We want a camera drone for surveyors and estate managers who have to cover more ground than a normal quadcopter can. It should go straight up and land like a quadcopter, then fly on a wing. I need 0.9 hours in the air per charge, mostly on the wing, averaging no more than 90 W. It should use the 15.2 V lithium packs that our chargers already take. Top speed should be at least 22 m/s, with control and live picture out to 7 km. The 12 MP camera is built in and is the only payload. The picture has to stay level in 40-degree banks, with 25 degrees of look to each side. On the wing it must see from ahead to straight down, and in the hover from the horizon to 25 degrees below it.

Ready to fly, it stays under 2 kg and 1.25 m span. It has to come apart by hand, without tools, into pieces no longer than 550 mm, because it travels in a car boot. People will set it down on rough ground, so it mustn't topple on a 20-degree slope. It should survive a 4 g pull-up and a crooked landing at 3 g. Dry weather only; nobody will fly this in rain.

We plan 5,000 a year and I'd like the build cost, with battery and camera, to be around 500 euros. How it's made and who makes it is up to you.

---

**Getting from hover to wing**

I set myself a take-off mass of 1,750 g and size the hover at the full 2 kg. Each of four rotors then lifts 4.9 N. I expect a 9 x 6 inch propeller to give 9 N at 9,300 rpm and 0.145 N m. By the square law, 4.9 N takes 6,860 rpm and 0.079 N m, or 57 W at the shaft. Four of them take 227 W. A pack of 15.2 V and 5.5 Ah holds 83.6 Wh, so hovering alone would end within 0.37 h. The wing has to carry nearly the whole flight.

There are three ways to get onto the wing. A fifth motor for cruise adds about 62 g with its controller, and the four lifting rotors then hang in the airstream doing nothing. Tilting rotors need pivots and servos, which cost money and can jam halfway. The third way is to tip the whole aircraft: it stands nose up on its tail and leans over by 90 degrees. That needs no extra moving part, so the cost aim settles it. The price is a camera that must swing much further, and an aircraft with its wing across the wind while it hovers. The wind in which it still holds its place and stands on its feet has to be worked out before release.

I also leave out elevons. The rotors sit 219 mm from the centre line and 145.5 mm above and below the thrust line, so differences in thrust steer in pitch and yaw. About the long axis, propeller torque alone is weak: 0.145 N m per 9 N is a lever of 16 mm. I cant every motor 7 degrees outward and 7 degrees toward the wing. That adds 0.122 x (219 + 145.5) = 44 mm in the same sense, for about 1.5% of the thrust. The discs' inner edges still clear the wing's skins by about 17 mm. If the rotors stop, there is no control left. For a failed part that stays open, as on any quadcopter: you have yet to say whether you take it or want elevons for a glide. An empty pack mustn't cause it: the flight board reads the pack's charge from its resting voltage before take-off and counts what is drawn from there, and it turns for home and lands by itself while the rest still covers both with a margin. How much that takes has to be measured before release.

**Where it comes apart**

The span is 1,120 mm. Split at the centre line, each half would be 560 mm long, which is over the limit. I split it at the arms instead, so one joint at 219 mm serves stub, arm and outer wing. The body with its spars is then 477 mm across, and an outer wing with its protruding spar about 410 mm. The tips turn up as winglets. Their middles lie more than 100 mm behind the centre of mass and do a fin's work without another piece.

Wings and body are expanded polypropylene at about 40 g/l, steamed round carbon tubes. Laminated skins would be stiffer, but hand lay-up doesn't fit 500 euros. A 10 x 8 mm tube crosses the body; the outer wing's 7.9 x 6 mm tube slides into it. At 4 g I put 20 N on an outer wing, 356 mm out. The thin tube leaves the thick one at 238.5 mm: 20 x 117.5 / 32.3 mm3 = 73 MPa. The thick tube sees 20 x 356 / 58 = 123 MPa at the centre line with no help from the foam. Carbon tube carries several times that.

A landing on one foot at 3 g is 52 N, and I take 56 N. It acts 155.5 mm from the thrust line, so it twists the arm with 8.7 N m. One round spar would pass that twist to the foam. A square 8 mm tube 72 mm behind makes it a couple of 121 N on the two spars. The round spar alone locates along the chord; all fits on the square one are slots, which absorb pitch errors.

Each arm is two PC-ABS half shells with 1.2 mm walls, injection moulded and screwed together. Above the root the pylon is 57 x 18 mm, and the foot load bends it to about 5 MPa. An acetal catch locks the arm to the stub when it is pushed on. The outer wing clicks into the same catch and blocks its release. The arm's electrical plug mates in the same stroke.

**Keeping the weight ahead**

A flying wing has little room for error in balance. I estimate the neutral point at 246 to 252 mm behind the nose datum. The 450 g pack sits just ahead of the front spar, centred at 216.5 mm, and the centre of mass comes to about 234 mm. Behind the spar its centre could lie no further forward than 302 mm. That would move the centre aft by 86 x 450 / 1,750 = 22 mm, past the neutral point. So the pack gets a well in the avionics tray and the power board goes behind the spar. The wing section is reflexed by 7.5% of its thickness to help trim, and the rotors do the rest.

**Motors and current**

I buy one type of motor, a 2212 of 980 rpm/V, for all four places, two with left-hand and two with right-hand threads on their shafts. It gives 0.0097 N m/A, so its rated 10 A is 0.097 N m against the 0.079 of a 2 kg hover. The controllers cap it at 15 A, which is the 9 N case. Four rotors then lift 36 N, twice the weight. That draws 46 A from the pack and 23 A through each arm plug, which is rated for peaks of 30 A. The motors stay open for cooling, since rain is excluded. One glass-filled nylon mount fits all four pods. Propellers come in two hands, moulded over threaded nuts that tighten as they run, so they go on by hand.

**A camera that looks past its own belly**

The thrust line points 4 degrees below the nose, so in hover the horizon lies at 94 degrees of tilt. Tilt therefore runs from 45 up to 125 down. Roll has 45 degrees each way and pan 40. In a 40-degree bank, 30 degrees of pan would turn the level view by only 24, and by 19 toward the outside of the turn when the nose rides 10 degrees up, the most I allow for. With 40 it still turns by 28 there, since (tan 40° x cos 40° - sin 40° x sin 10°) / cos 10° = 0.539. Three equal direct-drive motors are rated 0.006 N m. The pan motor carries about 42 g, which would have to sit 15 mm off its axis to need all of that. Their shafts are hollow, and the camera's coaxial loom runs through all three. The gimbal hangs on four silicone dampers of 0.48 N/mm. With 48 g on them it bounces at 32 Hz, and about a tenth of the rotors' 110 Hz gets through.

**Heat, leads and volume**

The 5 W radio lies in the belly on a finned extrusion. A small blower pushes bay air through the fins, also in hover; I estimate a 25 K rise. The die-cast nose plate takes the video encoder's heat. Arm leads run inside stubs and pylons. No two of the power board's 9 V and 5 V leads have the same plug.

At 5,000 a year, moulds pay for all plastic and foam pieces. Spars, motors, radio and connectors are bought. Heat sink and bridge are sawn from extrusions, so they need no casting tool.

**Putting it together**

The body is moulded round its spars. Joint ribs with their sockets, the power tray and then the loaded avionics tray are glued in. The gimbal is built on the nose plate and pushed up through the cowl's window. Covers go on with screws; the battery hatch only latches. The user adds arms, wings, propellers and pack.

**Against the brief**

- Mass under 2 kg: met at 1,750 g. Bought units take 900 and foam about 130; I allow 720 for mouldings, boards, screws and leads, where the limit leaves 970. Each extra 10 g/l of foam adds about 33 g, so density needs watching.
- Span: met, 1,120 mm. Longest piece: met, 477 mm. No tools: met.
- 15.2 V pack: met in voltage, with four cells of 3.8 V. Whether your chargers' plug fits the 5.5 x 2.1 mm socket is still to be asked.
- 0.9 h at 90 W: to be tested. It uses 81 of 83.6 Wh, so there is no reserve, and a minute of hover costs at least twice a minute of cruise. Each Wh that must still be in the pack at touchdown, beyond the 2.6 left over, takes 1.1 W off the average. The cruise power has to be worked out first; if it's more than that leaves, the pack must grow.
- 22 m/s: to be tested. At 11,000 rpm the propeller's pitch gives 27.9 m/s before slip.
- 7 km: to be tested; the radio is rated for 8 km.
- 12 MP camera: met, as a bought module. Camera angles: met, with 45 degrees of roll, 40 of pan, and 31 below the horizon in hover. In a 40-degree bank the look to each side is at least 28 degrees. It can't look straight down in hover.
- 20-degree slope: met by calculation. The centre of mass stands 243 mm above the feet and about 150 mm inside the nearer pair, so it tips at 32 degrees.
- 4 g: spars met at 123 MPa, of the 500 or more that such tube bears; the foam and glued joints are to be tested.
- 3 g on one foot: pylon met at 5 MPa, of about 50 for PC-ABS; leg and joint to be tested. The spars are open: with no help from the foam, the couple bends each to 121 x 219 / 58 = 457 MPa at the centre line. The foam's share has to be worked out, or the tubes need thicker walls. A nose-first stop at 4 g puts 17.7 N on the fence ahead of the pack, an estimated 14 MPa, and that is the tray's weak spot.
- Pitch stability: 12 to 18 mm of margin, on estimates, to be tested before tools are cut.
- Dry weather: met; motors and vents are open.
- 5,000 a year: the processes suit it. 500 euros: not costed; units, mouldings and tools must be priced before release. One type of motor, one mount, no servos, foam skins and sawn extrusions serve it.

design.py (build123d, millimetres) builds the pieces and their assembly, and ends with product, the parts list, where each made piece names the folder of its shop programs. Its other words: bodies: what moves as one, the first standing still; joins: how the copies of a body hold; joints: a tree, each at 0 in the pose drawn; stops: copies that meet at the end of a range; cables: drawn only; order: each copy with the way it comes from, and how far; show: about six seconds of the product at work; yearly: how many are made in a year; spec: the ratings, loads, sizes and flows of such a product; drives: what moves each axis; tools: tool points with their payload; balances: it walks, flies, swims or balances. Part 1 of 4:

FILE: design.py
"""Airframe pieces share one datum: x along the span to the left wing, y aft from the nose, z up from the trailing edge."""
import math
from bisect import bisect
from functools import cache

from build123d import *


FLIGHT_HEIGHT = 163.9  # the datum above the lower pods' underside
SUB = Mode.SUBTRACT
CHORD = 1.5  # edge land of foam mouldings, each side of the parting
FOAM_DRAFT = 1.5
SHUT_OFF = 5  # the lean of an edge at which a tool's halves shut on each other
INSIDE_R, ROOT_R = 0.6, 0.3  # where two moulded walls meet, and at the root of a rib

# ---- Fuselage
# y, half width, lean of the section; z of the back at 0, 30, 55, 78 and 100 % of the width; z under the crease; three points of the flank (x, z); z of the keel
SEAM_Y, SEAM_Z, SEAM_LEAN = 65.5, -17, 17
SEAM = (SEAM_Y, 52.5, SEAM_LEAN, 4, 2.5, -2, -8.5, -15.5, -18.5, 46.5, -41, 32.5, -61, 18.5, -77.5, -80.5)
HULL = [
    SEAM,
    (95, 59, 11, 18, 15.5, 9, -0.5, -13, -16, 51, -38, 36, -56, 20, -68, -72),
    (125, 65.5, 6, 27, 24, 16, 4.5, -10.5, -13.5, 56, -34, 40, -51, 20, -63, -67),
    (160, 72.5, 2, 32.5, 29, 20.5, 8.5, -7, -10, 61, -30, 43, -47, 21, -58.5, -62.5),
    (178, 76.5, 0, 33.5, 30, 21, 9, -5.5, -8.5, 64, -27, 45, -44.5, 22, -56, -60),
    (186, 80.5, 0, 33.5, 29.5, 20.5, 9, -4.7, -7.7, 65, -25, 46, -43, 22, -54.5, -58),
    (194, 88, 0, 33.5, 29, 19.5, 8, -4.3, -7.3, 67, -23, 47, -41, 23, -53, -56.5),
    (212, 92, 0, 33.5, 29.5, 20.5, 10, 5, -12.5, 70, -22, 48, -38, 23, -50.5, -53.5),
    (245, 92, 0, 33.5, 29.5, 21, 13, 9, -14.5, 70, -21, 49, -34, 24, -44.5, -47),
    (285, 92, 0, 32, 29.5, 23, 12.5, 8, -13.3, 67, -20, 52, -32, 29, -38, -39),
    (320, 92, 0, 29, 27.5, 22, 9.5, 5, -10.5, 65, -17.5, 52, -30, 29, -34.5, -35),
    (355, 92, 0, 22.5, 21, 15, 5.5, 1.8, -5.6, 65, -11, 51, -21, 28, -26.5, -27.5),
    (372, 90, 0, 17.5, 16, 10.5, 4.5, 1, -2.2, 66, -6, 49, -15.5, 26, -20.5, -21.5),
    (381, 76, 0, 14.5, 13.5, 9.5, 5, 2, -2, 60, -5.5, 44, -12.5, 24, -16.5, -17.5),
    (392, 58, 0, 11, 10.3, 8, 5, 2.4, -1.6, 47, -5, 34, -9, 19, -11.5, -12.5),
    (407, 36, 0, 6.5, 6.2, 5.5, 4.3, 2.9, -1.1, 29, -3.5, 21, -5.5, 11, -7, -7.5),
    (416, 19, 0, 4.3, 4.2, 4, 3.6, 3.1, -0.9, 15, -1.7, 11, -2.3, 6, -2.8, -2.9),
    (418.5, 6, 0, 3.5, 3.5, 3.4, 3.3, 3.2, -0.8, 4.8, -0.9, 3.4, -1, 1.8, -1.1, -1.1),
]
NOSE = [
    (-5.5, 4, 0, -45.5, -45.5, -45.6, -45.8, -46, -47, 3.9, -54, 3.6, -61, 2, -68, -71),
    (-2, 13, 0, -41, -41.4, -42.3, -43.5, -45, -46.2, 12.8, -53, 12, -60, 7, -70, -73),
    (7, 22.5, 3, -31.5, -32.2, -34, -36.3, -39.3, -40.7, 22.3, -50, 21, -60, 11, -71, -74),
    (21, 32, 7, -19.5, -20.5, -23, -26.5, -30.5, -32.3, 31.5, -46, 28, -60, 14, -72, -76),
    (42, 42.5, 12, -6, -7.3, -11, -16, -21, -23.4, 40, -43, 31.5, -60.5, 17, -75, -78.5),
    SEAM,
]
COWL_WALL = 1.3
COWL_FACET = 0.75  # the flat band under the crease ends in a second, faint one, this far toward the flank's first point
CHIN_Z, CHIN_Y, CHIN_RAKE = -57, 68.3, 22  # the flat under the nose, and the raked wall behind the gimbal
NOSE_WINDOW = [(0, -3.2), (9, -1.3), (18.5, 7.5), (26.5, 21.5), (30, 35), (31.8, 50), (32.8, 66.8)]
NOSE_SCREWS = [(0, 1.5), (30, 62.5), (-30, 62.5)]
NOSE_PLATE_T, NOSE_RIB_H, NOSE_RIB_PITCH = 1.3, 0.7, 4.2
CHIN_SCREWS, CHIN_SCREW_SEAT = [(12, -55.2), (-12, -55.2)], 6.7  # across and up the seam's plane; the heads' distance from it
CROWN_SCREW = (9, 15.5)  # its head's place up the seam's plane and ahead of it
FRAME_PEGS, FRAME_PEG = [(38, -6), (-38, -6)], (4, 7)  # across and up the seam's plane; diameter and length
FLAP_AT, FLAP_NORMAL, FLAP_SIZE = (23, 44, -9.5), (0.38, -0.5, 0.78), (17.3, 16.5)

# ---- Wing
INCIDENCE = -1.8
REFLEX = 0.075  # of the thickness: the section's rear is swept up by so much, which trims the wing at its cruising lift
TRAILING_Y = 380
ARM_X = 219


def wing_row(x):
    """Span, rise, bank, leading edge, trailing edge and thickness of the straight wing."""
    return x, 0, 0, 173 + 0.197 * x, 379 + 0.01 * x, 28.5 - 0.029 * x


WING_STATIONS = [ARM_X, 250, 280, 310, 340, 370, 400, 425, 447, 465, 479]
WINGLET = [wing_row(490), (514, 0.5, 3, 274.5, 384, 13.5), (533, 3.5, 18, 284, 384, 12.5), (546, 12, 52, 300, 383.5, 11),
           (552.5, 27, 76, 318, 383, 9), (555.5, 51, 84, 334, 382, 7), (558, 75, 84, 350, 380.5, 5)]

# ---- The joint of stub, arm and outer wing; outlines are half width, nose, tail, fullness of nose and tail
SADDLE_WIDEST = 275
ROOT = (20, 237, 341.5, 3.3, 6.5)
RIM = (27.5, 229.5, 348.5, 3, 6)
ROOT_PLAY, RIB_WEB = 0.2, 1.4
RIB_NOTCH, RIB_GATE = (7, 0.8), 1.6  # height and depth of the notch in the web's front end; the gate's vestige lies in it, above the middle on the left and below on the right
JOINT_Z = -2.4  # the middle of the wing's section
SPAR, REAR_SPAR = (261, JOINT_Z), (333, JOINT_Z)  # y and z, as for the next four; an arm's pitching moment bends the two spars against each other
ARM_PLUG, CATCH = (283, JOINT_Z), (307, JOINT_Z)
ROOT_SCREWS = [(247, -2.8), (321.5, JOINT_Z)]
# The round front spar alone places rib, arm and outer wing along the chord. Each fit on the square rear spar is a slot, which takes up the errors of pitch.
SPAR_D, SPAR_BORE, OUTER_SPAR_D, OUTER_SPAR_BORE = 10, 8, 7.9, 6  # carbon tubes 10 x 8 and 8 x 6 (ground)
REAR_SPAR_W, REAR_SPAR_BORE, REAR_SPAR_R, PIN_SIZE = 8, 6, 0.8, (3, 5.9)  # square carbon tube 8 x 6; in it a flat bar 3 x 6 (ground) has 1.5 of play each way
RIB_PLAY, ARM_PLAY, SLOT_PLAY = 0.1, 0.25, 1.6  # on the spars: in a rib, at the narrowest of an arm's bores, and more along the chord in their slots
BORE_THROAT, SLOT_THROAT, SLOT_COLLAR, LEAD_IN = 18.3, 15.5, 10, 0.5  # from the arm's parting; the chamfer of the spars' ends
SPAR_END, REAR_SPAR_END, OUTER_SPAR_SPAN, PIN_SPAN = ARM_X + 19.5, ARM_X + 16.5, (150, 366), (ARM_X - 40, 490)
PLUG_W, PLUG_H, PLUG_MOUTH = 15, 6, ROOT[0] + 0.1  # XT30 (2+2) housing, and where its halves meet
PLUG_EAR, PLUG_EAR_SEAT, PLUG_EAR_T = 11.5, 6.5, 1.5  # its ears' screws from the middle, their seat from the mouth
CATCH_T, CATCH_GAP, CATCH_LEVER, CATCH_WEB, CATCH_BARB, CATCH_SLOT = 3, 8, 4.5, 2.4, 1.2, 8.6

# ---- Arm; its own frame lies on the thrust line, with the shells' parting at x = 0
THRUST_Y, THRUST_Z, THRUST_PITCH = 290, 0.4, 4
ARM_WALL = 1.2
ROOT_HALF = 10
# height above the wing, half thickness, nose, tail, widest place, fullness of nose and tail, share of the wing's curve
PYLON = [(0, ROOT[0], ROOT[1] - THRUST_Y, ROOT[2] - THRUST_Y, SADDLE_WIDEST - THRUST_Y, *ROOT[3:], 1), (1.5, 16.5, -47, 45, -14, 3, 5, 0.85),
         (5, 12.5, -39, 35, -12, 2.7, 3.4, 0.6), (11, 10, -32, 29.5, -10, 2.4, 2.6, 0.3), (22, 9, -29, 28, -8, 2.3, 2.4, 0),
         (60, 8.5, -25, 28, -4, 2.3, 2.4, 0), (100, 8, -20.5, 28, 0, 2.3, 2.4, 0), (111, 8.3, -21, 30, 0, 2.3, 2.2, 0),
         (119, 9.5, -23, 37, 0, 2.2, 2, 0), (127, 10, -24, 50, 0, 2.2, 2, 0)]
POD_OFFSET, POD_R, POD_FRONT, FOOT_Y = 145.5, 17, -29, 187
# along the thrust line, half width, inner edge, outer edge, widest place
LEG = [(-34, POD_R, 128.5, 162.5, POD_OFFSET), (10, POD_R, 128.5, 162.5, POD_OFFSET), (30, 16, 130, 162.5, 148),
       (55, 12.5, 134, 162.5, 152), (120, 10.8, 140, 162.5, 154), (FOOT_Y + 3, 9.5, 145.5, 162.5, 155.5)]
LEG_SIDE = [(19, 12), (11, 27), (8.3, 42), (7.2, FOOT_Y)]  # the scoop behind the pod and the leg's flat side
POD_SCREWS = [(-18.5, 155.5), (-14, 136.5), (170, 153.5)]
SHELL_SEAT = 1.8  # from the parting to the screws' heads
SHELL_RIBS = [((-20.5, 50), (21.5, 50)), ((-15.5, 95), (21.5, 95)), ((65, 141.5), (65, 156.5)), ((118, 146), (118, 156.5))]  # each joins two pins
SHELL_PIN, SHELL_LIP = (2.2, 3), (1.1, 1.5)  # thickness and height; the lips place one shell on the other, and the pins keep the seam from slipping along them
SHELL_PLAY, SHELL_SCREW_D, SHELL_HEAD_D = 0.55, 2.2, 4.2  # round each pin, screw and head: the two mouldings' pitches differ by up to 0.4 over an arm's height
POD_VENT, POD_MOUTH_R = (-10, 3), 15.3  # the vent's y and diameter
CANT_IN, CANT_OUT = 7, 7
MOUNT_DEPTH, MOUNT_R, MOUNT_RIM, MOUNT_FACE, MOUNT_FLOOR, MOUNT_SLOT = 5.5, 15, 2.2, 3.5, 2.8, 4.2
POD_SLIT, POD_EASE = 0.3, 0.25  # the halves stand apart round the mount and are eased there, so that the pod's screws squeeze its rim
ESC_SIZE, ESC_Y = (5.6, 25, 13), 7

# ---- Rotor: 2212 outrunner and 9 x 6 inch propeller, z from the motor's foot
MOTOR_R, MOTOR_H = 14, 23.5
MOTOR_HOLES = [(19 / 2, 45), (16 / 2, 135), (19 / 2, 225), (16 / 2, 315)]  # the 16 x 19 M3 pattern
STATOR_R, STATOR_Z, STATOR_H, TEETH, POLES = 11, 6, 12, 12, 14
MOTOR_BEARING, MOTOR_BEARING_Z = (3, 8, 4), (1.6, 14)  # 693ZZ
HUB_H, HUB_R, HUB_FOOT_R = 11, 9.3, 7.5
HUB_RELIEF = (6.1, 0.8)  # radius and depth of the recess in its foot, which keeps the gate's vestige off the bell
STUD_D, STUD_PLAIN, STUD_END = 6, 5.5, 37
NUT_Z, NUT_H, NUT_R, NUT_DRILL, NUT_THREAD = 30.5, 12.5, 5.8, 9.5, 8
NUT_KNURL = 3.5  # inside the hub
# radius, leading edge, trailing edge, blade angle, thickness
BLADE = [(6, 4.5, -4.5, 14, 3.2), (12, 5.5, -4, 18, 3.2), (20, 8, -5, 25, 3), (32, 11, -7.5, 27, 2.8), (48, 11.5, -9, 24, 2.5),
         (70, 9.3, -8, 19, 2.1), (92, 6, -5.5, 15, 1.7), (108, 3.2, -3, 13, 1.4), (114.3, 1.2, -1.2, 12, 1.1)]
BLADE_Z, BLADE_EDGE = 7.3, 0.9
# side, above or below, hand (1: anticlockwise from ahead, right-hand thread), blade angle as drawn
ROTORS = {"upper left": (1, 1, 1, -7), "upper right": (-1, 1, -1, 6.5), "lower right": (-1, -1, 1, 2.5), "lower left": (1, -1, -1, 6)}

# ---- Bays and covers; plans are (half width, y) at the front and the rear
TRAY_Z, TRAY_T, SEAT_Z = -14, 1.5, 10
BELLY_BAY, TOP_BAY = [(28.5, 60), (50.5, 275)], [(30.5, 119), (45, 253.5)]
TRAY_PLAN = [(31.3, 91), (48.3, 259)]
AVIONICS_COVER, BATTERY_COVER = [(35, 115), (51, 264)], [(53.5, 264), (52, 356)]
LID_HALF, LID_Y, LID_LEDGE = 34.3, 174, (2.3, 4.5)  # the hatch reaches over the pack, between the avionics cover's rear screws; that cover's ledge under its sides and front
HATCH = [(LID_HALF, LID_Y), (LID_HALF, BATTERY_COVER[0][1]), *BATTERY_COVER]
BELLY_TOP_Y, BELLY_TOP_Z, BELLY_RISE, RADIO_POCKET_Z = 88, -52, 8, -48.3  # the belly cover's inner face, and the floor under the radio
TOP_SCREWS, BELLY_SCREWS = [(26.7, 124), (41, 249)], [(23, 95), (34, 208)]
COVER_GRIP, BUSH_D, BUSH_FLANGE_D, BUSH_FLANGE_T = 6.5, 3.4, 6, 1  # the bush that each cover screw clamps, with its flange on the foam's outside
BATTERY_BAY, GUTTER_W, GUTTER_Z, BATTERY_FLOOR = (45.8, 268.7, 326.5), 50, -20, -28
BATTERY_SIZE, BATTERY_R, BATTERY_Y, TAPE_T, FLOOR_T = (60, 73, 45), 3, 216.5, 1.5, 1.2  # the pack lies just ahead of the front spar, which keeps the centre of mass ahead of the neutral point
WELL_Z, WELL_PLAY, WELL_R, WELL_DRAFT = -26.5, (0.8, 0.5), 2.5, 0.6  # the floor of the pack's well in the avionics tray; play at each side and end
TAPE_SIZE, TAPE_PITCH = (40, 10), 31  # two strips beside the strap; they peel from one end with about 15 N
STRAP_W, STRAP_T, STRAP_LOOP, STRAP_ROOM = 20, 0.5, 50, 2  # the pack's strap, its finger loop folded flat, and the loop's groove in the cover
FENCE_W, FENCE_H = 52, 22  # the pack's front stop, between it and the flight board
BATTERY_HEADROOM, LEAD_HEADROOM, SWELL, LID_WALL = 8.7, 2.6, 3, 5.2  # room in the hatch over the spar, the gutters and the pack, and the foam left over the pack
SHELF_Z, TROUGH, TROUGH_Z, LATCH_WELL_Z = 5, (339.5, 351), 0, -12  # the foam over the rear spar, and the room behind it
LATCH_W, LATCH_T, LATCH_Y, LATCH_TAB = 18, 1.8, 358, (363, 19.1)
LATCH_FORK, LATCH_WEB, LATCH_BARB, LATCH_PLAY, KEEPER_W, KEEPER_LEDGE = (331, 349), 1.3, 1.5, (0.3, 0.5), 22, -5  # play ahead of and above the barb
SINK_Y, SINK_SIZE, SINK_Z, SINK_FINS, SINK_BASE, SINK_HOLE_X = 182, (25.6, 30, 12), -55.9, 8, 2, 16
GILLS, GILL_SIZE = [(19.5, 149.5, -1), (19.5, 203.5, 1)], (9.5, 8.5)  # quarter-round vents: their corners, and which way they point
SLOT_VENTS, ROUND_VENTS = [(0, 245, 19), (13.8, 244.5, 11), (-13.8, 244.5, 11)], [(19.4, 122, 5), (-19.4, 122, 5), (17.8, 174, 3)]  # x, y, and length or diameter
PROBE_Y, PROBE_Z, PROBE_TUBE_D, PROBE_WALL, PROBE_BEND = 89, 39, 2, 0.3, 3
# A static port lies flush in each flank of the cowl, where the air runs within 5 % of the flight speed at 0 to 10 degrees of attack; the pair evens out sideslip.
STATIC_PORT, STATIC_NORMAL, STATIC_TUBE_L = (40, 38.3, -29), (0.92, -0.36, -0.14), 7
TEE_AT, TEE_BODY, TEE_BARB, TEE_SEAT = (-2, 79), 5, 4.5, 0.8  # glued into a shallow seat in the belly bay's roof
SENSOR_PORTS = (2, -2)  # x of ram and static pressure
# z, half thickness, nose, tail, tilt
FIN = [(16, 7.6, 74.5, 103.5, 20), (17.8, 6.6, 76.2, 101.8, 19), (19.8, 5.2, 78.2, 99.3, 16.5), (23, 3.9, 80.3, 96, 11),
       (28, 3.3, 81, 94, 4), (38, 2.9, 81.4, 92.5, 0), (41, 2.6, 81.7, 91.9, 0), (42.6, 1.9, 82.7, 90.7, 0)]
FIN_ROOM = [(15, 6.2, 76, 102, 20), (17, 5.2, 77.7, 100.2, 19), (19.2, 3.8, 79.7, 97.6, 16.5), (22.6, 2.6, 81.7, 94.5, 11),
            (28, 2.1, 82.3, 92.7, 4), (38, 1.7, 82.7, 91.2, 0), (41, 1.4, 83, 90.6, 0)]

# ---- Electronics: size, holes from the middle, y of the middle, height of the posts
PCB_T = 1.6
FLIGHT_BOARD = dict(size=(50, 50), holes=(20.5, 20.5), y=151.5, post=3.5)
POWER_BOARD = dict(size=(56, 42), holes=(24.5, 17.5), y=303.5, post=4)
DRIVER_BOARD = dict(size=(46, 38), holes=(15, 15.5), y=45, post=3.5)
RADIO = dict(size=(40, 44, 8), holes=(16.5, 18.5), y=180, post=20)
RECEIVER, RECEIVER_PATCH, RECEIVER_Z = dict(size=(38, 27), holes=(16, 0), y=138), (25, 5), 11  # it is glued into the avionics cover
AIR_SENSOR = dict(size=(26, 16), holes=(10, 0), y=118, post=3.5)
# The blower sends about 0.45 l/s of the bay's air through the radio's fins and out of their window: 0.2 W/K, so 25 K at 5 W, in hover too
BLOWER, BLOWER_LUG = dict(size=(30, 30, 10), holes=(12, 12), y=151.5, post=29.7), 2
GROMMET_FLANGE, GROMMET_HOLE, SPACER_H = 1.2, 4, 6
PAD_SIZE, PAD_T = 26, 0.4  # the thermal pad, squeezed from 0.5
ENCODER_CHIP, CHIP_PAD_T, HEAT_BRIDGE_T = (22, 3), 1.2, 1.6  # width and height; its pad is squeezed from 1.5
ANTENNA_SIZE, ANTENNAS = (9, 35, 0.6), [(1, 92, -38, 90), (-1, 81, -33, 0)]  # side, y, z and turn: one stands upright in hover, the other in cruise
XT60_AT, XT60_SIZE, XT60_SOCKET_L, XT60_PLUG_L = (18, 334.5, SHELF_Z + TAPE_T), (15.6, 8.2), 16, 8
XT30_PINS, XT30_SHOULDER = [(2.5, 0, 1.9), (-2.5, 0, 1.9), (5.5, 5, 1), (-5.5, 5, 1)], 8  # XT30PW-F: across, toward its nose, and diameter
XT30_SIZE, XT30_PLUG_L = (10.2, 5.2), 13.7  # XT30U-M; both point forward, and come off under the front spar
# where the leads meet the boards, from each board's middle
POWER_PORTS = {"battery +": (-23.5, -5), "battery -": (-23.5, 4.5), "left": (-14, 13), "right": (14, 13), "flight": (14.5, -17), "blower": (4.5, -17), "radio": (-4.5, -17), "gimbal": (-14.5, -17)}
FLIGHT_PORTS = {"left": (21, 9), "right": (-21, 9), "airspeed": (21, -8), "radio": (-21, -8), "power": (-8, 21), "receiver": (-8, -21), "gimbal": (8, -21)}
DRIVER_PORTS = {"power": (-7, 15), "flight": (4.5, 15), "pan": (-19.5, -5), "roll": (-5.5, -15), "tilt": (5.5, -15), "encoder": (19.5, -5)}

# ---- Gimbal
PAN_Y, GIMBAL_Z = 43.5, -51
BARREL_R, CUP_FLOOR = 11, 1.1
FIXED_BORE, PILOT_PLAY, ROTOR_PILOT_H = 9.15, 0.06, 1.4  # a fixed cup's radius at its floor; each rotor sits in a step of its cup
TOP_PLATE_T, TOP_CUP_H = 2, 7
DAMPER_GRID, DAMPER_R, DAMPER_H, DAMPER_NECK_R, DAMPER_LIP = (22, 18.5), 4.5, 7.8, 3, 1  # 37 long to pass the nose's window
DAMPER_WALL, DAMPER_BORE, DAMPER_WAIST_R = 0.5, 4.4, 2.9
CARRIER_T, CARRIER_POSTS = 1.2, [(0, 21), (26, PAN_Y), (-26, PAN_Y)]
HEAT_POST = (16, 5.4)  # the front post's top
GIMBAL_MOTOR_R, GIMBAL_MOTOR_H, STATOR_PCD, ROTOR_PCD = 8.8, 9.5, 13, 11
GIMBAL_BEARING, GIMBAL_BEARING_Z, SHAFT_BORE = (4, 7, 2), (2, 4.6), 3.4  # MR74
STATOR_BORE, SPIGOT_BORE, SPIGOT_REACH = 5.4, 3.5, 1.1  # each stator sits on a spigot of its cup
HALL_R, HALL_T, HALL_BORE, FIXED_SEAT = 9.05, 0.8, 5.6, 2.4
HALL_PORT, WINDING_PADS = (0, 6.3), [(3.3, 7.2), (0, 8), (-3.3, 7.2)]  # the middle of the loom's seven holes, and the pads of the winding's leads
GIMBAL_TRAVEL = {"pan": (-40, 40), "roll": (-45, 45), "tilt": (-125, 45)}
STOP_R, STOP_PLAY, STOP_ARC, STOP_REACH, STOP_OVERRUN = (8.88, 9.87), 0.3, 18, 2.6, 3  # a tooth on each turning cup runs in a notch of the fixed one
CUP_CHAMFER = 0.5
YOKE_W, YOKE_T, YOKE_BLEND, YOKE_COVER_W, YOKE_COVER_T = 14.3, 7.8, 2, 10.4, 1
LOOM_GRIP = (7, 3.5, 4.2)  # a foam pad in each yoke's channel, squeezed from 6, presses the looms against the cover
# reach to the next motor's back, drop to its axis, depth of the turning cup, its seat, where the crank starts and ends outside and inside, the stop's direction, the next axis
PAN_YOKE = dict(reach=21.8, drop=23.6, depth=7.4, seat=2.4, outer=(13, -5), inner=(9, -6), tooth=-90, carries="roll")
ROLL_YOKE = dict(reach=17.7, drop=17.8, depth=7.8, seat=3.2, outer=(11.5, -0.5), inner=(9, -1), tooth=0, carries="tilt")
CAMERA_L, CAMERA_H, CAMERA_R, CAMERA_WALL = 24.6, 22.3, 4, 1.1
CAMERA_SIDES, CAMERA_SPLIT, LENS_X, BEZEL_D, BEZEL_T = (-5.4, 17.2), -1.4, 5.8, 11, 1.2
CAMERA_SCREWS, CAMERA_SCREW_Y = (1.7, 9.6), 9.2

DRAFT = 1
PILOT = 0.8  # of a thread-forming screw's diameter


# ---------------------------------------------------------------- helpers
def tan(angle):
    return math.tan(math.radians(angle))


def polar(r, angle):
    return r * math.cos(math.radians(angle)), r * math.sin(math.radians(angle))


def both(points):
    """Each point and its twin across the centre line."""
    return [(side * x, y) for x, y in points for side in (1, -1)]


def holes_of(unit):
    """The screw places of a board or module, from its middle."""
    x, y = unit["holes"]
    return sorted({(i * x, j * y) for i in (1, -1) for j in (1, -1)})


def even(rows, count, by=2):
    """Rows at even steps of their first columns, on curves that pass through the given ones and never overshoot them."""
    run = [0]
    for a, b in zip(rows, rows[1:]):
        run.append(run[-1] + math.dist(a[:by], b[:by]))
    rates = [[(v - u) / (t - s) for u, v in zip(a, b)] for a, b, s, t in zip(rows, rows[1:], run, run[1:])]
    slopes = [rates[0], *([2 * p * q / (p + q) if p * q > 0 else 0 for p, q in zip(a, b)] for a, b in zip(rates, rates[1:])), rates[-1]]
    out = []
    for i in range(count):
        s = run[-1] * i / (count - 1)
        k = min(bisect(run, s) - 1, len(rows) - 2)
        h = run[k + 1] - run[k]
        t = (s - run[k]) / h
        out.append([(1 + 2 * t) * (1 - t) ** 2 * a + t * (1 - t) ** 2 * h * p + t * t * (3 - 2 * t) * b + t * t * (t - 1) * h * q
                    for a, b, p, q in zip(rows[k], rows[k + 1], slopes[k], slopes[k + 1])])
    return out


def spline(points, closed=False):
    return Edge.make_spline([Vector(p) for p in points], periodic=closed, parameters=list(range(len(points) + closed)))


def ring(points):
    return Wire([spline(points, closed=True)])


def oval(half, nose, tail, widest, full_nose=2, full_tail=2, count=32):
    """Points round a streamlined outline; fullness 2 is an ellipse, 6 nearly square."""
    points = []
    for k in range(count):
        c, s = polar(1, 180 + 360 * k / count)
        n, length = (full_tail, tail - widest) if s > 0 else (full_nose, widest - nose)
        r = (abs(c) ** n + abs(s) ** n) ** (-1 / n)
        points.append((half * r * c, widest + length * r * s))
    return points


def peg(at, way, length, d, draft=0):
    """A round boss or hole of diameter d at its start, which narrows by the draft."""
    plane = Plane(at, z_dir=way)
    return Solid.make_cone(d / 2, d / 2 - length * tan(draft), length, plane) if draft else Solid.make_cylinder(d / 2, length, plane)


def pad(plane, size, radius, length, draft=0):
    """A boss or pocket with round corners, from the plane along its normal."""
    with BuildPart() as part:
        with BuildSketch(plane):
            RectangleRounded(*size, radius) if radius else Rectangle(*size)
        extrude(amount=length, taper=draft)
    return part.part


def bay(plan, z, height, radius, draft=-FOAM_DRAFT, play=0):
    """A boss or pocket on a symmetric, tapering or stepped plan, from z up or down."""
    half = [(w - play, y + play) for w, y in plan[:-1]] + [(w - play, y - play) for w, y in plan[-1:]]
    twin = [(-w, y) for w, y in half]
    way = 1 if height > 0 else -1
    with BuildPart() as part:
        with BuildSketch(Plane((0, 0, z), x_dir=(way, 0, 0), z_dir=(0, 0, way))) as sketch:
            Polygon(twin[0], *half, *twin[:0:-1], align=None)
            fillet(sketch.vertices(), radius)
        extrude(amount=abs(height), taper=draft)
    return part.part


def across(profile, half):
    """A side profile of (y, z) points, drawn out to each side."""
    return Solid.extrude(Face(Wire.make_polygon([(-half, y, z) for y, z in profile])), (2 * half, 0, 0))


def turned(profile):
    """A profile of (r, z) points, revolved about z."""
    return Solid.revolve(Face(Wire.make_polygon([(r, 0, z) for r, z in profile])), 360, Axis.Z)


def sector(profile, middle, angle):
    """A profile of (r, z) points, revolved about z through an angle, half of it to each side of a direction."""
    return Solid.revolve(Face(Wire.make_polygon([(r, 0, z) for r, z in profile])), angle, Axis.Z).rotate(Axis.Z, middle - angle / 2)


def past(plane, size=900):
    """All that lies on the side of a plane to which its normal points."""
    return Solid.make_box(2 * size, 2 * size, size).moved(plane.location * Pos(-size, -size, 0))


def frame(at, z_dir, x_dir):
    return Plane(at, x_dir=x_dir, z_dir=z_dir).location


def mirrored(piece):
    return piece.mirror(Plane.YZ)


UP, DOWN, OUT = (0, 0, 1), (0, 0, -1), (1, 0, 0)
SEAM_PLANE = Plane((0, SEAM_Y, SEAM_Z), x_dir=(1, 0, 0), z_dir=(0, -1, -tan(SEAM_LEAN)))  # its normal points to the nose
BELLY_PLANE = Plane((0, BELLY_TOP_Y, BELLY_TOP_Z), x_dir=(1, 0, 0), z_dir=(0, -tan(BELLY_RISE), 1))
FLAP_PLANE = Plane(FLAP_AT, x_dir=Vector(0, 1, 0).cross(Vector(FLAP_NORMAL)), z_dir=FLAP_NORMAL)
FLAP_WAY = Plane(FLAP_AT, x_dir=(1, 0, 0), z_dir=SEAM_PLANE.y_dir)  # along which the flap is pushed in
FIN_PLANE = Plane((0, PROBE_Y, FIN[0][0]), x_dir=(1, 0, 0), z_dir=(0, -tan(FIN[0][4]), 1))
THRUST = Pos(0, THRUST_Y, THRUST_Z) * Rot(THRUST_PITCH, 0, 0)
# Body and outer wings have their origins midway between their two tubes, toward which the foam shrinks
BODY_ORIGIN = Pos(0, (SPAR[0] + REAR_SPAR[0]) / 2, 0)
WING_ORIGINS = [Pos(side * ARM_X, 0, 0) * BODY_ORIGIN for side in (1, -1)]


def belly_z(y):
    return BELLY_TOP_Z + (y - BELLY_TOP_Y) * tan(BELLY_RISE)


def chin_plane(spot, offset):
    return Plane(SEAM_PLANE.from_local_coords((*spot, offset)), x_dir=(1, 0, 0), z_dir=SEAM_PLANE.z_dir)


# ---------------------------------------------------------------- skins
def hull_section(row, crease=None, facet=None):
    """facet: how flat the band under the crease is, from 0 to 1."""
    y, w, lean, *r = row
    crease = (r[4] + r[5]) / 2 if crease is None else crease
    back = [(f * w, z) for f, z in zip((0, 0.3, 0.55, 0.78, 1), r[:5])]
    belly = [(w, r[5]), r[6:8], r[8:10], r[10:12], (0, r[12])]
    spot = lambda x, z: Vector(x, y + (crease - z) * tan(lean), z)
    top = [spot(-x, z) for x, z in back[:0:-1]] + [spot(x, z) for x, z in back]
    low = [spot(x, z) for x, z in belly] + [spot(-x, z) for x, z in belly[-2::-1]]
    under = [spline(low)]
    if facet is not None:
        share = COWL_FACET / (len(low) - 1)
        along = lambda t: under[0].geom_adaptor().Value(t * (len(low) - 1)).Coord()
        start, middle, end = (Vector(along(t)) for t in (0, share / 2, share))
        band = spline([start, middle + ((start + end) / 2 - middle) * facet, end])
        under = [band, spline([along(share + (1 - 2 * share) * k / 16) for k in range(17)]), band.mirror(Plane.YZ)]
    return Wire([spline(top), Edge.make_line(top[-1], low[0]), *under, Edge.make_line(low[-1], top[0])])


def inset(row, by, slopes=(0,) * 16):
    """A hull row moved inward; slopes are those of its sizes along y."""
    inward = (0, -1, 0, -1, -1, -1, -1, -1, -0.6, -1, 0.3, -0.9, 0.6, -0.6, 0.9, 1)
    return [v + by * way * math.hypot(1, s) for v, way, s in zip(row, inward, slopes)]


@cache
def hull():
    return Solid.make_loft([hull_section(row) for row in even(HULL, 44)])


@cache
def nose(wall=0):
    """The nose's outside; with a wall, the room in it, which runs past the seam."""
    rows = even(NOSE, 16)
    if not wall:
        return Solid.make_loft([hull_section(row, facet=min((SEAM_Y - row[0]) / 25, 1)) for row in rows])
    sections = []
    for k in range(1, len(rows)):
        a, b = rows[k - 1], rows[min(k + 1, len(rows) - 1)]
        row = inset(rows[k], wall, [min(abs(v - u) / (b[0] - a[0]), 1.6) for u, v in zip(a, b)])
        row[0] += 0.9 * (k == 1) + 0.3 * (k in (2, len(rows) - 1))
        sections.append(hull_section(row, (rows[k][7] + rows[k][8]) / 2))
    return Solid.make_loft(sections)


def wing_z(y):
    return (TRAILING_Y - y) * tan(INCIDENCE)


def aerofoil(c, thickness):
    """Heights of the upper and the lower skin at the share c of the chord."""
    t = 5 * (0.2969 * c ** 0.5 - 0.126 * c - 0.3516 * c ** 2 + 0.2843 * c ** 3 - 0.1036 * c ** 4) * (thickness - 1)
    sag = REFLEX * thickness * (c / 0.75) ** 3 * 4 * (1 - c)
    return 1.14 * t + CHORD * c - sag, -0.86 * t - CHORD * c - sag


def wing_section(x, rise, bank, leading, trailing, thickness):
    up = Vector(-polar(1, bank)[1], 0, polar(1, bank)[0])
    shares = [1 - polar(1, 90 * k / 11)[0] for k in range(12)]

    def spot(c, side):
        y = leading + c * (trailing - leading)
        return Vector(x, y, rise + wing_z(y)) + up * aerofoil(c, thickness)[side]

    points = [spot(c, 0) for c in shares[::-1]] + [spot(c, 1) for c in shares[1:]]
    return Wire([spline(points), Edge.make_line(points[-1], points[0])])


def skin_z(y, side):
    """The wing's upper (1) or lower (-1) skin at the arm."""
    leading, trailing, thickness = wing_row(ARM_X)[3:]
    return wing_z(y) + aerofoil((y - leading) / (trailing - leading), thickness)[side < 0]


def wing_rows():
    return [wing_row(x) for x in WING_STATIONS] + even(WINGLET, 14)


def saddle(outline, grow=0):
    """The outline, with draft from the joint's plane on its blunt tail."""
    half, front, rear, *fullness = outline
    return [(x, y + (y > rear - 8) * (half + grow - abs(x)) * tan(1.5)) for x, y in oval(half + grow, front - grow, rear + grow, SADDLE_WIDEST, *fullness)]


def saddle_prism(outline, grow=0):
    return Solid.extrude(Face(ring([(x, y, -25) for x, y in saddle(outline, grow)])), (0, 0, 50))


def skin_band(near, far):
    """The wing's section at the arm, grown by near at the joint's plane and by far beyond the rim."""
    sections = []
    for x, grow in ((-1, near), (29, far)):
        top, low = ([(x, y, skin_z(y, side) + side * grow) for y in range(226, 355, 8)] for side in (1, -1))
        sections.append(Wire([spline(top), Edge.make_line(top[-1], low[-1]), spline(low[::-1]), Edge.make_line(low[0], top[0])]))
    return Solid.make_loft(sections, ruled=True)


def sideways(x, spot, way=1):
    """The plane at a place (y, z) of the joint, with its normal along the span and its x along the chord."""
    return Plane((x, *spot), x_dir=(0, 1, 0), z_dir=(way, 0, 0))


@cache
def rib_channel():
    """The foam between a rib's flanges, behind its web."""
    with BuildPart() as channel:
        add(skin_band(-1.9, -1.55))
        add(saddle_prism(ROOT, ROOT_PLAY + RIB_WEB), mode=SUB)
        fillet(channel.edges(Select.LAST).filter_by(lambda edge: edge.length > ROOT[2] - ROOT[1] and edge.center().X > 0), INSIDE_R)
    return channel.part


@cache
def rib_seat():
    """What a joint rib, and the socket's ears and the catch behind it, take out of the foam, from the joint's plane toward +x."""
    with BuildPart() as seat:
        add(saddle_prism(RIM, 0.1))
        add(rib_channel(), mode=SUB)
        add(pad(sideways(19, ARM_PLUG), (2 * PLUG_EAR + 7, 8), 3, 12, FOAM_DRAFT))
        add(pad(sideways(19, (CATCH[0] - 2, CATCH[1])), (2 * CATCH_SLOT + 6, CATCH_T + 2.5), 1.5, 11, FOAM_DRAFT))
    return seat.part


# ---------------------------------------------------------------- foam
@cache
def belly_bay():
    with BuildPart() as room:
        add(bay(BELLY_BAY, TRAY_Z, -75, 4))
        add(pad(Plane((*TEE_AT, TRAY_Z)), (TEE_BODY + 0.1, TEE_BODY + 0.1), 0, TEE_SEAT, FOAM_DRAFT))
    return room.part


@cache
def top_bays():
    """All that the upper tool sinks into the body: bays, the covers' seats, the latch's and the probe's recess."""
    half, front, rear = BATTERY_BAY
    with BuildPart() as bays:
        add(bay(TOP_BAY, TRAY_Z, 40, 5))
        add(bay([(half, front), (half, rear)], BATTERY_FLOOR, 50, 3))
        add(bay([(GUTTER_W, front + 1), (GUTTER_W, rear - 1.5)], GUTTER_Z, 45, 2))
        add(bay([(GUTTER_W + 0.6, front - 0.3), (GUTTER_W + 0.6, front + 36)], BATTERY_FLOOR, 50, 1.5))
        add(bay([(GUTTER_W, rear - 12), (GUTTER_W, TROUGH[0] + 4)], SHELF_Z, 25, 3))
        add(bay([(GUTTER_W - 1, TROUGH[0]), (GUTTER_W - 1, TROUGH[1])], TROUGH_Z, 25, 3))
        add(bay([(LATCH_W / 2 + 1, TROUGH[0]), (LATCH_W / 2 + 1, 369)], LATCH_WELL_Z, 40, 1.5))
        add(bay([AVIONICS_COVER[0], (AVIONICS_COVER[1][0] + 1, AVIONICS_COVER[1][1] + 9)], SEAT_Z, 30, 7))
        add(bay([(BATTERY_COVER[0][0], BATTERY_COVER[0][1]), BATTERY_COVER[1]], SEAT_Z, 30, 7))
        add(Solid.extrude(Face(fin_section(*FIN[0], grow=0.1)), (0, 0, 20)))
        add(pad(Plane((0, PROBE_Y + 0.5, TRAY_Z)), (8.6, 11), 4, 36, -FOAM_DRAFT))  # for the probe's hose
    return bays.part


@cache
def stub_slide():
    """What the side core takes out of the left stub: the rib's seat, all foam between its flanges and the rear spar, and the cable's channel."""
    with BuildPart() as core:
        add(pad(sideways(ARM_X, REAR_SPAR, -1), (REAR_SPAR_W + 3, 40), 0, RIM[0] + 1, FOAM_DRAFT))
        add(Pos(ARM_X, 0, 0) * saddle_prism(RIM, 0.1), mode=Mode.INTERSECT)
        add(Pos(ARM_X, 0, 0) * mirrored(rib_seat()))
        add(pad(sideways(ARM_X - 19, ARM_PLUG, -1), (PLUG_W + 4, 10), 3, ARM_X - 19 - GUTTER_W + 1, 0.6))
    return core.part


@cache
def body_skin():
    stub = Solid.make_loft([wing_section(*wing_row(x)) for x in (45, ARM_X)], ruled=True)
    with BuildPart() as skin:
        add(hull())
        add([stub, mirrored(stub)])
    return skin.part


def body_spars():
    return [peg((-SPAR_END, *SPAR), OUT, 2 * SPAR_END, SPAR_D), pad(sideways(-REAR_SPAR_END, REAR_SPAR), (REAR_SPAR_W, REAR_SPAR_W), REAR_SPAR_R, 2 * REAR_SPAR_END)]


@cache
def make_body():  # expanded polypropylene, moulded round both spars
    d, length = FRAME_PEG
    with BuildPart() as body, Locations(BODY_ORIGIN.inverse()):
        add(body_skin())
        add(belly_bay(), mode=SUB)
        add(top_bays(), mode=SUB)
        add([stub_slide(), mirrored(stub_slide())], mode=SUB)
        add(body_spars(), mode=SUB)
        add([peg(chin_plane(spot, 0).origin, -SEAM_PLANE.z_dir, length + 1, d + 0.1) for spot in FRAME_PEGS], mode=SUB)
    return body.part


@cache
def wing_skin():
    return Solid.make_loft([wing_section(*row) for row in wing_rows()])


OUTER_SPAR_L, PIN_L = (end - start for start, end in (OUTER_SPAR_SPAN, PIN_SPAN))


def wing_spars():
    return [peg((OUTER_SPAR_SPAN[0], *SPAR), OUT, OUTER_SPAR_L, OUTER_SPAR_D), pad(sideways(PIN_SPAN[0], REAR_SPAR), PIN_SIZE, 0, PIN_L)]


@cache
def make_left_wing():  # expanded polypropylene, moulded round its spar and pin
    with BuildPart() as wing, Locations(WING_ORIGINS[0].inverse()):
        add(wing_skin())
        add(Pos(ARM_X, 0, 0) * rib_seat(), mode=SUB)
        add(wing_spars(), mode=SUB)
    return wing.part


def make_right_wing():
    return mirrored(make_left_wing())


def screw_wells(spots, seat, way):
    """Wells for the screws and holes for their bushes; seat gives the z of each head from its y."""
    return [tool for x, y in both(spots)
            for flange in [(x, y, seat(y) - way * BUSH_FLANGE_T)]
            for tool in (peg(flange, (0, 0, way), 30, BUSH_FLANGE_D + 0.2, -DRAFT), peg(flange, (0, 0, -way), COVER_GRIP - BUSH_FLANGE_T, BUSH_D + 0.1, 0.5))]


def belly_post_z(y):
    return belly_z(y) - 0.6


TONGUE, TONGUE_T = [(12, LID_Y - 6), (13, LID_Y + 4)], 4.2
LID_Z, BATTERY_Z = SEAT_Z + BATTERY_HEADROOM, WELL_Z + TAPE_T


def tongue_pocket():
    return bay(TONGUE, SEAT_Z, BATTERY_HEADROOM + TONGUE_T + 0.3, 2, SHUT_OFF, -1.6)


def hatch_seat():
    """The pack's way through the avionics cover, and the rebate round it in which the hatch lies.."""
    side, front = LID_LEDGE
    with BuildPart() as seat:
        add(bay([(LID_HALF - side, LID_Y + front), (LID_HALF - side, BATTERY_COVER[1][1])], SEAT_Z, BATTERY_HEADROOM, 4))
        add(bay(HATCH, LID_Z, 20, 7))
    return seat.part


def receiver_pocket():
    """It places the receiver's board, whose ends are glued to the step beside the patch antenna.."""
    (width, length), (patch, height), step = RECEIVER["size"], RECEIVER_PATCH, RECEIVER_Z + 1.2 - SEAT_Z
    mouth = Plane((0, RECEIVER["y"], SEAT_Z))
    with BuildPart() as pocket:
        add(pad(mouth, (width + 0.5, length + 0.5), 2, step, FOAM_DRAFT))
        add(pad(mouth, (patch + 1.2, patch + 1.2), 1, step + height + 0.5, FOAM_DRAFT))
    return pocket.part


@cache
def make_avionics_cover():
    with BuildPart() as cover:
        add(bay(AVIONICS_COVER, SEAT_Z, 30, 7, DRAFT, 0.1))
        add(hull(), mode=Mode.INTERSECT)
        add([hatch_seat(), tongue_pocket(), receiver_pocket()], mode=SUB)
        add(screw_wells(TOP_SCREWS, lambda y: SEAT_Z + COVER_GRIP, 1), mode=SUB)
    return cover.part


def battery_headroom():
    """Room under the hatch for the pack, its strap, its leads and the main plug."""
    half, rear, roof = BATTERY_BAY[0] - 1.5, BATTERY_BAY[2], BATTERY_Z + BATTERY_SIZE[2] + SWELL
    (x, y, z), (width, height) = XT60_AT, XT60_SIZE
    with BuildPart() as room:
        add(pad(Plane((0, BATTERY_Y, LID_Z)), (BATTERY_SIZE[0] + 2, BATTERY_SIZE[1] + 2), 4, roof - LID_Z, 20))
        add(pad(Plane((0, BATTERY_Y, roof)), (STRAP_LOOP + 4, STRAP_W + 4), 2, STRAP_ROOM, 20))
        add(Pos(0, 0, -LID_WALL) * hull(), mode=Mode.INTERSECT)
        add(bay([(half, TONGUE[0][1] - 8), (half, rear + 0.5)], SEAT_Z, BATTERY_HEADROOM, 3, SHUT_OFF, -0.5))
        add(bay([(GUTTER_W - 0.5, rear - 26), (GUTTER_W - 0.5, TROUGH[0] + 4)], SEAT_Z, LEAD_HEADROOM, 3, FOAM_DRAFT))
        add(pad(Plane((x + 6, y - 1, SEAT_Z)), (XT60_SOCKET_L + XT60_PLUG_L + 5, width + 3.4), 2, z + height + 0.6 - SEAT_Z, FOAM_DRAFT))
    return room.part

FORK_Z, FORK_T, FORK_GAP = SEAT_Z + LEAD_HEADROOM, 1.6, 3  # the latch's fork: its underside, a tine, and the foam between the tines


def latch_fork():
    """The fork's side, from under its lower tine's tip round to the top of its back."""
    (toe, heel), low, high = LATCH_FORK, FORK_Z + FORK_T, FORK_Z + FORK_T + FORK_GAP
    return [(toe, FORK_Z), (toe, low - 0.2), (heel, low), (heel, high), (toe, high + 0.2), (toe, high + FORK_T), (heel + FORK_T, high + FORK_T + 0.25)]


def latch_slots():
    """What the fork takes out of the hatch, from behind."""
    fork, rear = latch_fork(), BATTERY_COVER[1][1] + 1
    with BuildPart() as slots:
        add(across([(fork[0][0], SEAT_Z - 1), *fork[1:], (rear, fork[-1][1] + 0.1), (rear, SEAT_Z - 1)], LATCH_W))
        add(pad(Plane((0, fork[0][0], SEAT_Z), (1, 0, 0), (0, 1, 0)), (LATCH_W + 0.1, 40), 0, 30, -0.6), mode=Mode.INTERSECT)
    return slots.part


@cache
def make_battery_cover():
    with BuildPart() as cover:
        add(bay(HATCH, SEAT_Z, 30, 7, DRAFT, 0.1))
        add(hull(), mode=Mode.INTERSECT)
        add([battery_headroom(), latch_slots()], mode=SUB)
        add(bay(TONGUE, LID_Z, TONGUE_T, 2, FOAM_DRAFT))
    return cover.part


@cache
def belly_pockets():
    """Room for the radio, the looms under the pack's well, the posts' ends and the blower, whose air can leave only through the heat sink's window.."""
    half, foot = BLOWER["size"][0] / 2 + 0.4, TRAY_UNDER - BLOWER["post"] - BLOWER["size"][2] - 0.3
    with BuildPart() as pockets:
        add(bay([(26, 108), (31, 262)], -70, 60, 5) & past(BELLY_PLANE.offset(-6.5)))
        add(bay([(half, BLOWER["y"] - half), (half, BLOWER["y"] + half)], foot, 30, 1))
        add(bay([(60, 250), (60, 290)], BATTERY_FLOOR, 20, 2, -SHUT_OFF))
        add(bay([(21, 156), (21, 203.5)], RADIO_POCKET_Z, 30, 2))
        add([peg((x, y, belly_post_z(y)), UP, 9, 7, -FOAM_DRAFT) for x, y in both(BELLY_SCREWS)])
    return pockets.part


def sink_window():
    return pad(Plane((0, SINK_Y, -47), (1, 0, 0), DOWN), (SINK_SIZE[0] + 0.6, SINK_SIZE[1] + 0.6), 0.4, 20, -DRAFT)


def gill(x, y, way):
    """A quarter-round vent on the left side."""
    with BuildPart() as vent:
        with BuildSketch(Plane((x, y, belly_z(y) - 5), (1, 0, 0), DOWN)) as outline:
            Ellipse(*GILL_SIZE)
            Rectangle(20, 20, align=(Align.MIN, Align.MIN if way < 0 else Align.MAX), mode=Mode.INTERSECT)
            fillet(outline.vertices(), 0.8)
        extrude(amount=20, taper=-DRAFT)
    return vent.part


@cache
def make_belly_cover():
    gills = [gill(*place) for place in GILLS]
    with BuildPart() as cover:
        add(hull())
        add(bay(BELLY_BAY, TRAY_Z, -75, 4, 0.6, -0.2), mode=Mode.INTERSECT)
        add([past(BELLY_PLANE), past(SEAM_PLANE.offset(-0.3))], mode=SUB)
        add(belly_pockets(), mode=SUB)
        add(sink_window(), mode=SUB)
        add(gills + [mirrored(vent) for vent in gills], mode=SUB)
        add([pad(Plane((x, y, belly_z(y) - 5), (1, 0, 0), DOWN), (5, length), 1.2, 25, -DRAFT) for x, y, length in SLOT_VENTS], mode=SUB)
        add([peg((x, y, belly_z(y) - 5), DOWN, 25, d, -DRAFT) for x, y, d in ROUND_VENTS], mode=SUB)
        add(screw_wells(BELLY_SCREWS, lambda y: belly_post_z(y) - COVER_GRIP, -1), mode=SUB)
    return cover.part


# ---------------------------------------------------------------- joint ribs and catch
PLUG_SCREWS = [(ARM_PLUG[0] + way * PLUG_EAR, ARM_PLUG[1]) for way in (1, -1)]
RIB_BACK = ROOT[0] + ROOT_PLAY + RIB_WEB


def catch_slots(x, bar, play):
    """A slot for each of the catch's levers, on both sides of a bar of that half width."""
    return [pad(sideways(x, (CATCH[0] + way * (CATCH_SLOT + bar) / 2, CATCH[1])), (CATCH_SLOT - bar, CATCH_T + play), 0, 6) for way in (1, -1)]


def spar_slot(x, play, length, draft=0):
    """Round the rear spar, from x outward: close above and below, and free along the chord."""
    return pad(sideways(x, REAR_SPAR), (REAR_SPAR_W + play + SLOT_PLAY, REAR_SPAR_W + play), REAR_SPAR_R + play / 2, length, draft)


RIB_NOSE = (ROOT[1] - ROOT_PLAY - RIB_WEB / 2, JOINT_Z)


def rib_notch():
    height, depth = RIB_NOTCH
    return pad(sideways(0, RIB_NOSE), (RIB_WEB + 2, height), 0, depth, 20)


@cache
def make_left_rib():
    """Lines a half recess; it reaches from the joint's plane toward the left tip. In a stub, its two bosses carry the arm's socket."""
    with BuildPart() as rib:
        add(saddle_prism(RIM))
        add(rib_channel(), mode=SUB)
        add(skin_band(0.5, 0.15), mode=Mode.INTERSECT)
        add([saddle_prism(ROOT, ROOT_PLAY), past(Plane.ZY), rib_notch()], mode=SUB)
        for spot in PLUG_SCREWS:
            add(peg((PLUG_MOUTH + PLUG_EAR_SEAT, *spot), (-1, 0, 0), PLUG_EAR_SEAT - 1, 4.2, -DRAFT))
            add(peg((PLUG_MOUTH + PLUG_EAR_SEAT, *spot), (-1, 0, 0), PLUG_EAR_SEAT - 1.2, 2 * PILOT + 0.05, 0.5), mode=SUB)
        add([peg((10, *SPAR), OUT, 20, SPAR_D + RIB_PLAY), spar_slot(10, RIB_PLAY, 20)], mode=SUB)
        add(pad(sideways(10, ARM_PLUG), (PLUG_W + 0.2, PLUG_H + 0.2), 0.5, 20), mode=SUB)
        add(catch_slots(ROOT[0] - 2, CATCH_GAP / 2 - 0.1, 0.4), mode=SUB)
    return rib.part


def make_right_rib():
    return mirrored(make_left_rib())


CATCH_SHOULDER = ROOT[0] - ARM_WALL - 0.3


def make_arm_catch():
    """Two levers on a sprung web, like a clothes peg, with +x outboard. Their square barbs lock the arm to the stub's rib until the outer ends are pinched with 6 N.
    The wing's rib clicks in between those ends and blocks them."""
    inner, barb, behind = CATCH_GAP / 2, CATCH_GAP / 2 - CATCH_BARB, RIB_BACK + 0.1

    def jaw(lug, crest):
        """From the web past the lug that lies inside a shell, and over the barb to the tip."""
        return [(CATCH_WEB / 2, 0), (CATCH_WEB / 2, inner - 0.6), (CATCH_WEB / 2 + 0.6, inner), (CATCH_SHOULDER - 3.5, inner), (CATCH_SHOULDER - 2.2, lug), (CATCH_SHOULDER, lug),
                (CATCH_SHOULDER, inner), (behind, inner), (crest, barb), (crest + 0.8, barb), (crest + 5.5, inner + 1.4), (crest + 5.5, inner + 2.6)]

    lock, detent = jaw(0.8, behind), jaw(1.5, behind + CATCH_BARB / tan(60))
    with BuildPart() as catch:
        with BuildSketch():
            Polygon(*detent, (0, inner + CATCH_LEVER), *[(-x, y) for x, y in lock[::-1]], align=None)
            mirror(about=Plane.XZ)
        extrude(amount=CATCH_T / 2, both=True)
    return catch.part


# ---------------------------------------------------------------- arm
def in_arm(y, z):
    """A place on the wing's section, in the arm's frame."""
    spot = (THRUST.inverse() * Pos(0, y, z)).position
    return spot.Y, spot.Z


def pod_frame(level):
    """At the middle of a motor mount's rim, z forward and canted toward the wing."""
    return Pos(0, POD_FRONT + MOUNT_DEPTH, level * POD_OFFSET) * Rot(90 + level * CANT_IN, 0, 0)


def pylons(wall):
    """Both pylons with their flared roots, and the block between them that fills the wing."""
    shells, ends = [], []
    for level in (1, -1):
        sections = []
        for h, half, front, rear, widest, full_nose, full_tail, curved in even(PYLON, 26, 4):
            h += wall * (1.3 * h / PYLON[-1][0] - 0.65)
            points = []
            for x, y in oval(half - wall, front + wall, rear - wall, widest, full_nose, full_tail):
                on_wing = Vector(x, *in_arm(THRUST_Y + y, skin_z(THRUST_Y + y, level) + level * (h + 0.5)))
                points.append(on_wing * curved + Vector(x, y, level * (ROOT_HALF + h)) * (1 - curved))
            sections.append(ring(points))
        shells += [*Shell.make_loft(sections).faces(), Face(sections[-1])]
        ends.append(sections[0])
    solid = Solid(Shell([*shells, *Shell.make_loft(ends, ruled=True).faces()]))
    return solid.fillet(INSIDE_R, [edge for edge in solid.edges() if edge.is_closed and abs(edge.center().Z) < 2 * ROOT_HALF]) if wall else solid


def leg(wall):
    """The upper pod and its leg."""
    rows = even(LEG, 16)
    (x0, y0), (x1, y1), (x2, y2), (x3, y3) = [(x - wall * (1.2 if k < 2 else 1), y - wall * (k == 3)) for k, (x, y) in enumerate(LEG_SIDE)]
    with BuildPart() as part:
        with BuildSketch(Plane.XY.offset(POD_OFFSET)):
            with BuildLine():
                Polyline((0, -40), (x0, -40), (x0, y0))
                ThreePointArc((x0, y0), (x1, y1), (x2, y2))
                Polyline((x2, y2), (x3, y3 - 1.5), (x3 - 1.3, y3 - 0.2), (0, y3))
                mirror(about=Plane.YZ)
            make_face()
        extrude(amount=25, both=True)
        add(Solid.make_loft([ring([(x, y, z) for x, z in oval(half - wall, inner + wall, outer - wall, widest, count=16)])
                             for y, half, inner, outer, widest in rows]), mode=Mode.INTERSECT)
        add(past(Plane(pod_frame(1)).offset(MOUNT_DEPTH), 50), mode=SUB)
        if wall:
            fillet(part.edges().filter_by(GeomType.BSPLINE).filter_by(lambda edge: edge.center().Y > y0), INSIDE_R)
    return part.part


@cache
def arm_skin(wall=0):
    """The left-hand half (x > 0) of an arm's outside; with a wall, of the room in it."""
    upper = leg(wall)
    with BuildPart() as arm:
        add(pylons(wall))
        add([upper, upper.mirror(Plane.XY)])
        add(past(Plane.ZY), mode=SUB)
    return arm.part


SHELL_SCREWS = [in_arm(*spot) for spot in ROOT_SCREWS] + [(y, level * z) for y, z in POD_SCREWS for level in (1, -1)]
MOUNT_RIM_FRAME = Pos(0, 0, -MOUNT_FACE) * Rot(0, -CANT_OUT, 0)
SHELL_PINS = [(y, level * z) for rib in SHELL_RIBS for y, z in rib for level in (1, -1)]


def seam_bands(*stations):
    """Bands along both edges of the pylons and legs; a station is an x, and the band's two distances from the outside there."""
    pylon, legs = [row for row in even(PYLON, 26, 4) if 20 < row[0] < 103], [row for row in even(LEG, 16) if 55 < row[0] < 165]
    edges = [([Vector(0, row[k], ROOT_HALF + row[0]) for row in pylon], Vector(0, way, 0)) for k, way in ((2, 1), (3, -1))]
    edges += [([Vector(0, row[0], row[k]) for row in legs], Vector(0, 0, way)) for k, way in ((2, 1), (3, -1))]
    bands = []
    for edge, inward in edges:
        sections = []
        for x, *distances in stations:
            near, far = ([spot + (x, 0, 0) + inward * by for spot in edge] for by in distances)
            sections.append(Wire([spline(near), Edge.make_line(near[-1], far[-1]), spline(far[::-1]), Edge.make_line(far[0], near[0])]))
        bands.append(Solid.make_loft(sections, ruled=True))
    return bands + [band.mirror(Plane.XY) for band in bands]


LIP_BACK = ARM_WALL + 0.1 + SHELL_LIP[0]


def shell_keys():
    """The outer shell's lips and pins, which reach into the inner one.."""
    lips = seam_bands((0, ARM_WALL + 0.1, LIP_BACK), (-SHELL_LIP[1], ARM_WALL + 0.35, LIP_BACK))
    return lips + [peg((0, *spot), (-1, 0, 0), SHELL_PIN[1], SHELL_PIN[0], DRAFT) for spot in SHELL_PINS]


def shell_ribs(level):
    """Across pylon and leg, where they leave the leads a way along the seam; against the speed controller; and the ring that takes the motor mount."""
    ribs = [pad(sideways(SHELL_LIP[1] + 0.2, ((y0 + y1) / 2, level * (z0 + z1) / 2)), (y1 - y0 + 14, 0.9) if z0 == z1 else (0.9, z1 - z0 + 14), 0, 12, -0.5)
            for (y0, z0), (y1, z1) in SHELL_RIBS]
    ribs += [pad(sideways(ESC_SIZE[0] / 2, (ESC_Y + dy, level * POD_OFFSET)), (0.9, 12), 0, 15, -0.5) for dy in (-7, 7)]
    return ribs + [peg((0, 0, -MOUNT_RIM / 2 - 1.4), UP, 12, 36).moved(pod_frame(level))]


@cache
def ribbed_room():
    wall = arm_skin(ARM_WALL).shell()
    with BuildPart() as room:
        add(arm_skin(ARM_WALL))
        for rib in shell_ribs(1) + shell_ribs(-1):
            add(rib, mode=SUB)
            fillet(room.edges(Select.LAST).filter_by(lambda edge: edge.length > 1.5 and edge.center().X > ESC_SIZE[0] / 2 + 0.1 and max(rib.distance_to(edge @ 0.5), wall.distance_to(edge @ 0.5)) < 0.001), ROOT_R)
    return room.part


@cache
def arm_room(inner):
    """The hollow of a half shell, less its bosses and ribs."""
    with BuildPart() as room:
        add(ribbed_room())
        add([peg((0, *spot), OUT, 22, SHELL_HEAD_D + SHELL_PLAY + 2 if inner else 4.6, -0.6) for spot in SHELL_SCREWS], mode=SUB)
        add(peg((0, *in_arm(*SPAR)), OUT, 22, SPAR_D + 2.9, -0.6), mode=SUB)
        fillet(room.edges(Select.LAST).filter_by(GeomType.BSPLINE).filter_by(lambda edge: edge.center().X > ROOT_HALF and edge.length < 4 * (SPAR_D + 2.9)), ROOT_R)
        add(pad(sideways(SLOT_COLLAR, (REAR_SPAR[0] + 3, JOINT_Z)), (REAR_SPAR_W + SLOT_PLAY + 9, REAR_SPAR_W + 3), 2, 12, -0.6).moved(THRUST.inverse()), mode=SUB)
        add([peg((0, *spot), OUT, 12, SHELL_PIN[0] + 1.8 + SHELL_PLAY * inner, -0.6) for spot in SHELL_PINS], mode=SUB)
        if inner:
            add([peg((PLUG_MOUTH - PLUG_EAR_SEAT, *in_arm(*spot)), OUT, 7, 4.2, -DRAFT) for spot in PLUG_SCREWS], mode=SUB)
        else:
            add(seam_bands((0, ARM_WALL - 0.5, LIP_BACK), (9, ARM_WALL - 0.5, LIP_BACK + 0.1)), mode=SUB)
        for level in (1, -1):
            mouth = turned([(0, -3), (13.6, -3), (13.6, 0), (14.2, 0), (14.5, 2.6), (POD_MOUTH_R, MOUNT_DEPTH), (0, MOUNT_DEPTH)])
            groove = turned([(0, -1.3), (13, -1.3), (16, -1.1), (16, 1.1), (13, 1.3), (0, 1.3)])
            rim = peg((0, 0, -9), UP, 12, 2 * (MOUNT_R + POD_EASE)).moved(Pos(-POD_EASE, 0, 0) * Rot(0, 0, 180 * inner) * MOUNT_RIM_FRAME.inverse())
            key = Solid.make_box(4, MOUNT_SLOT - 0.2, 5, Plane((13.2, 0.1 - MOUNT_SLOT / 2, -3.5)))
            add(mouth.fuse(groove & rim).cut(key, past(Plane.ZY)).moved(pod_frame(level)))
    return room.part
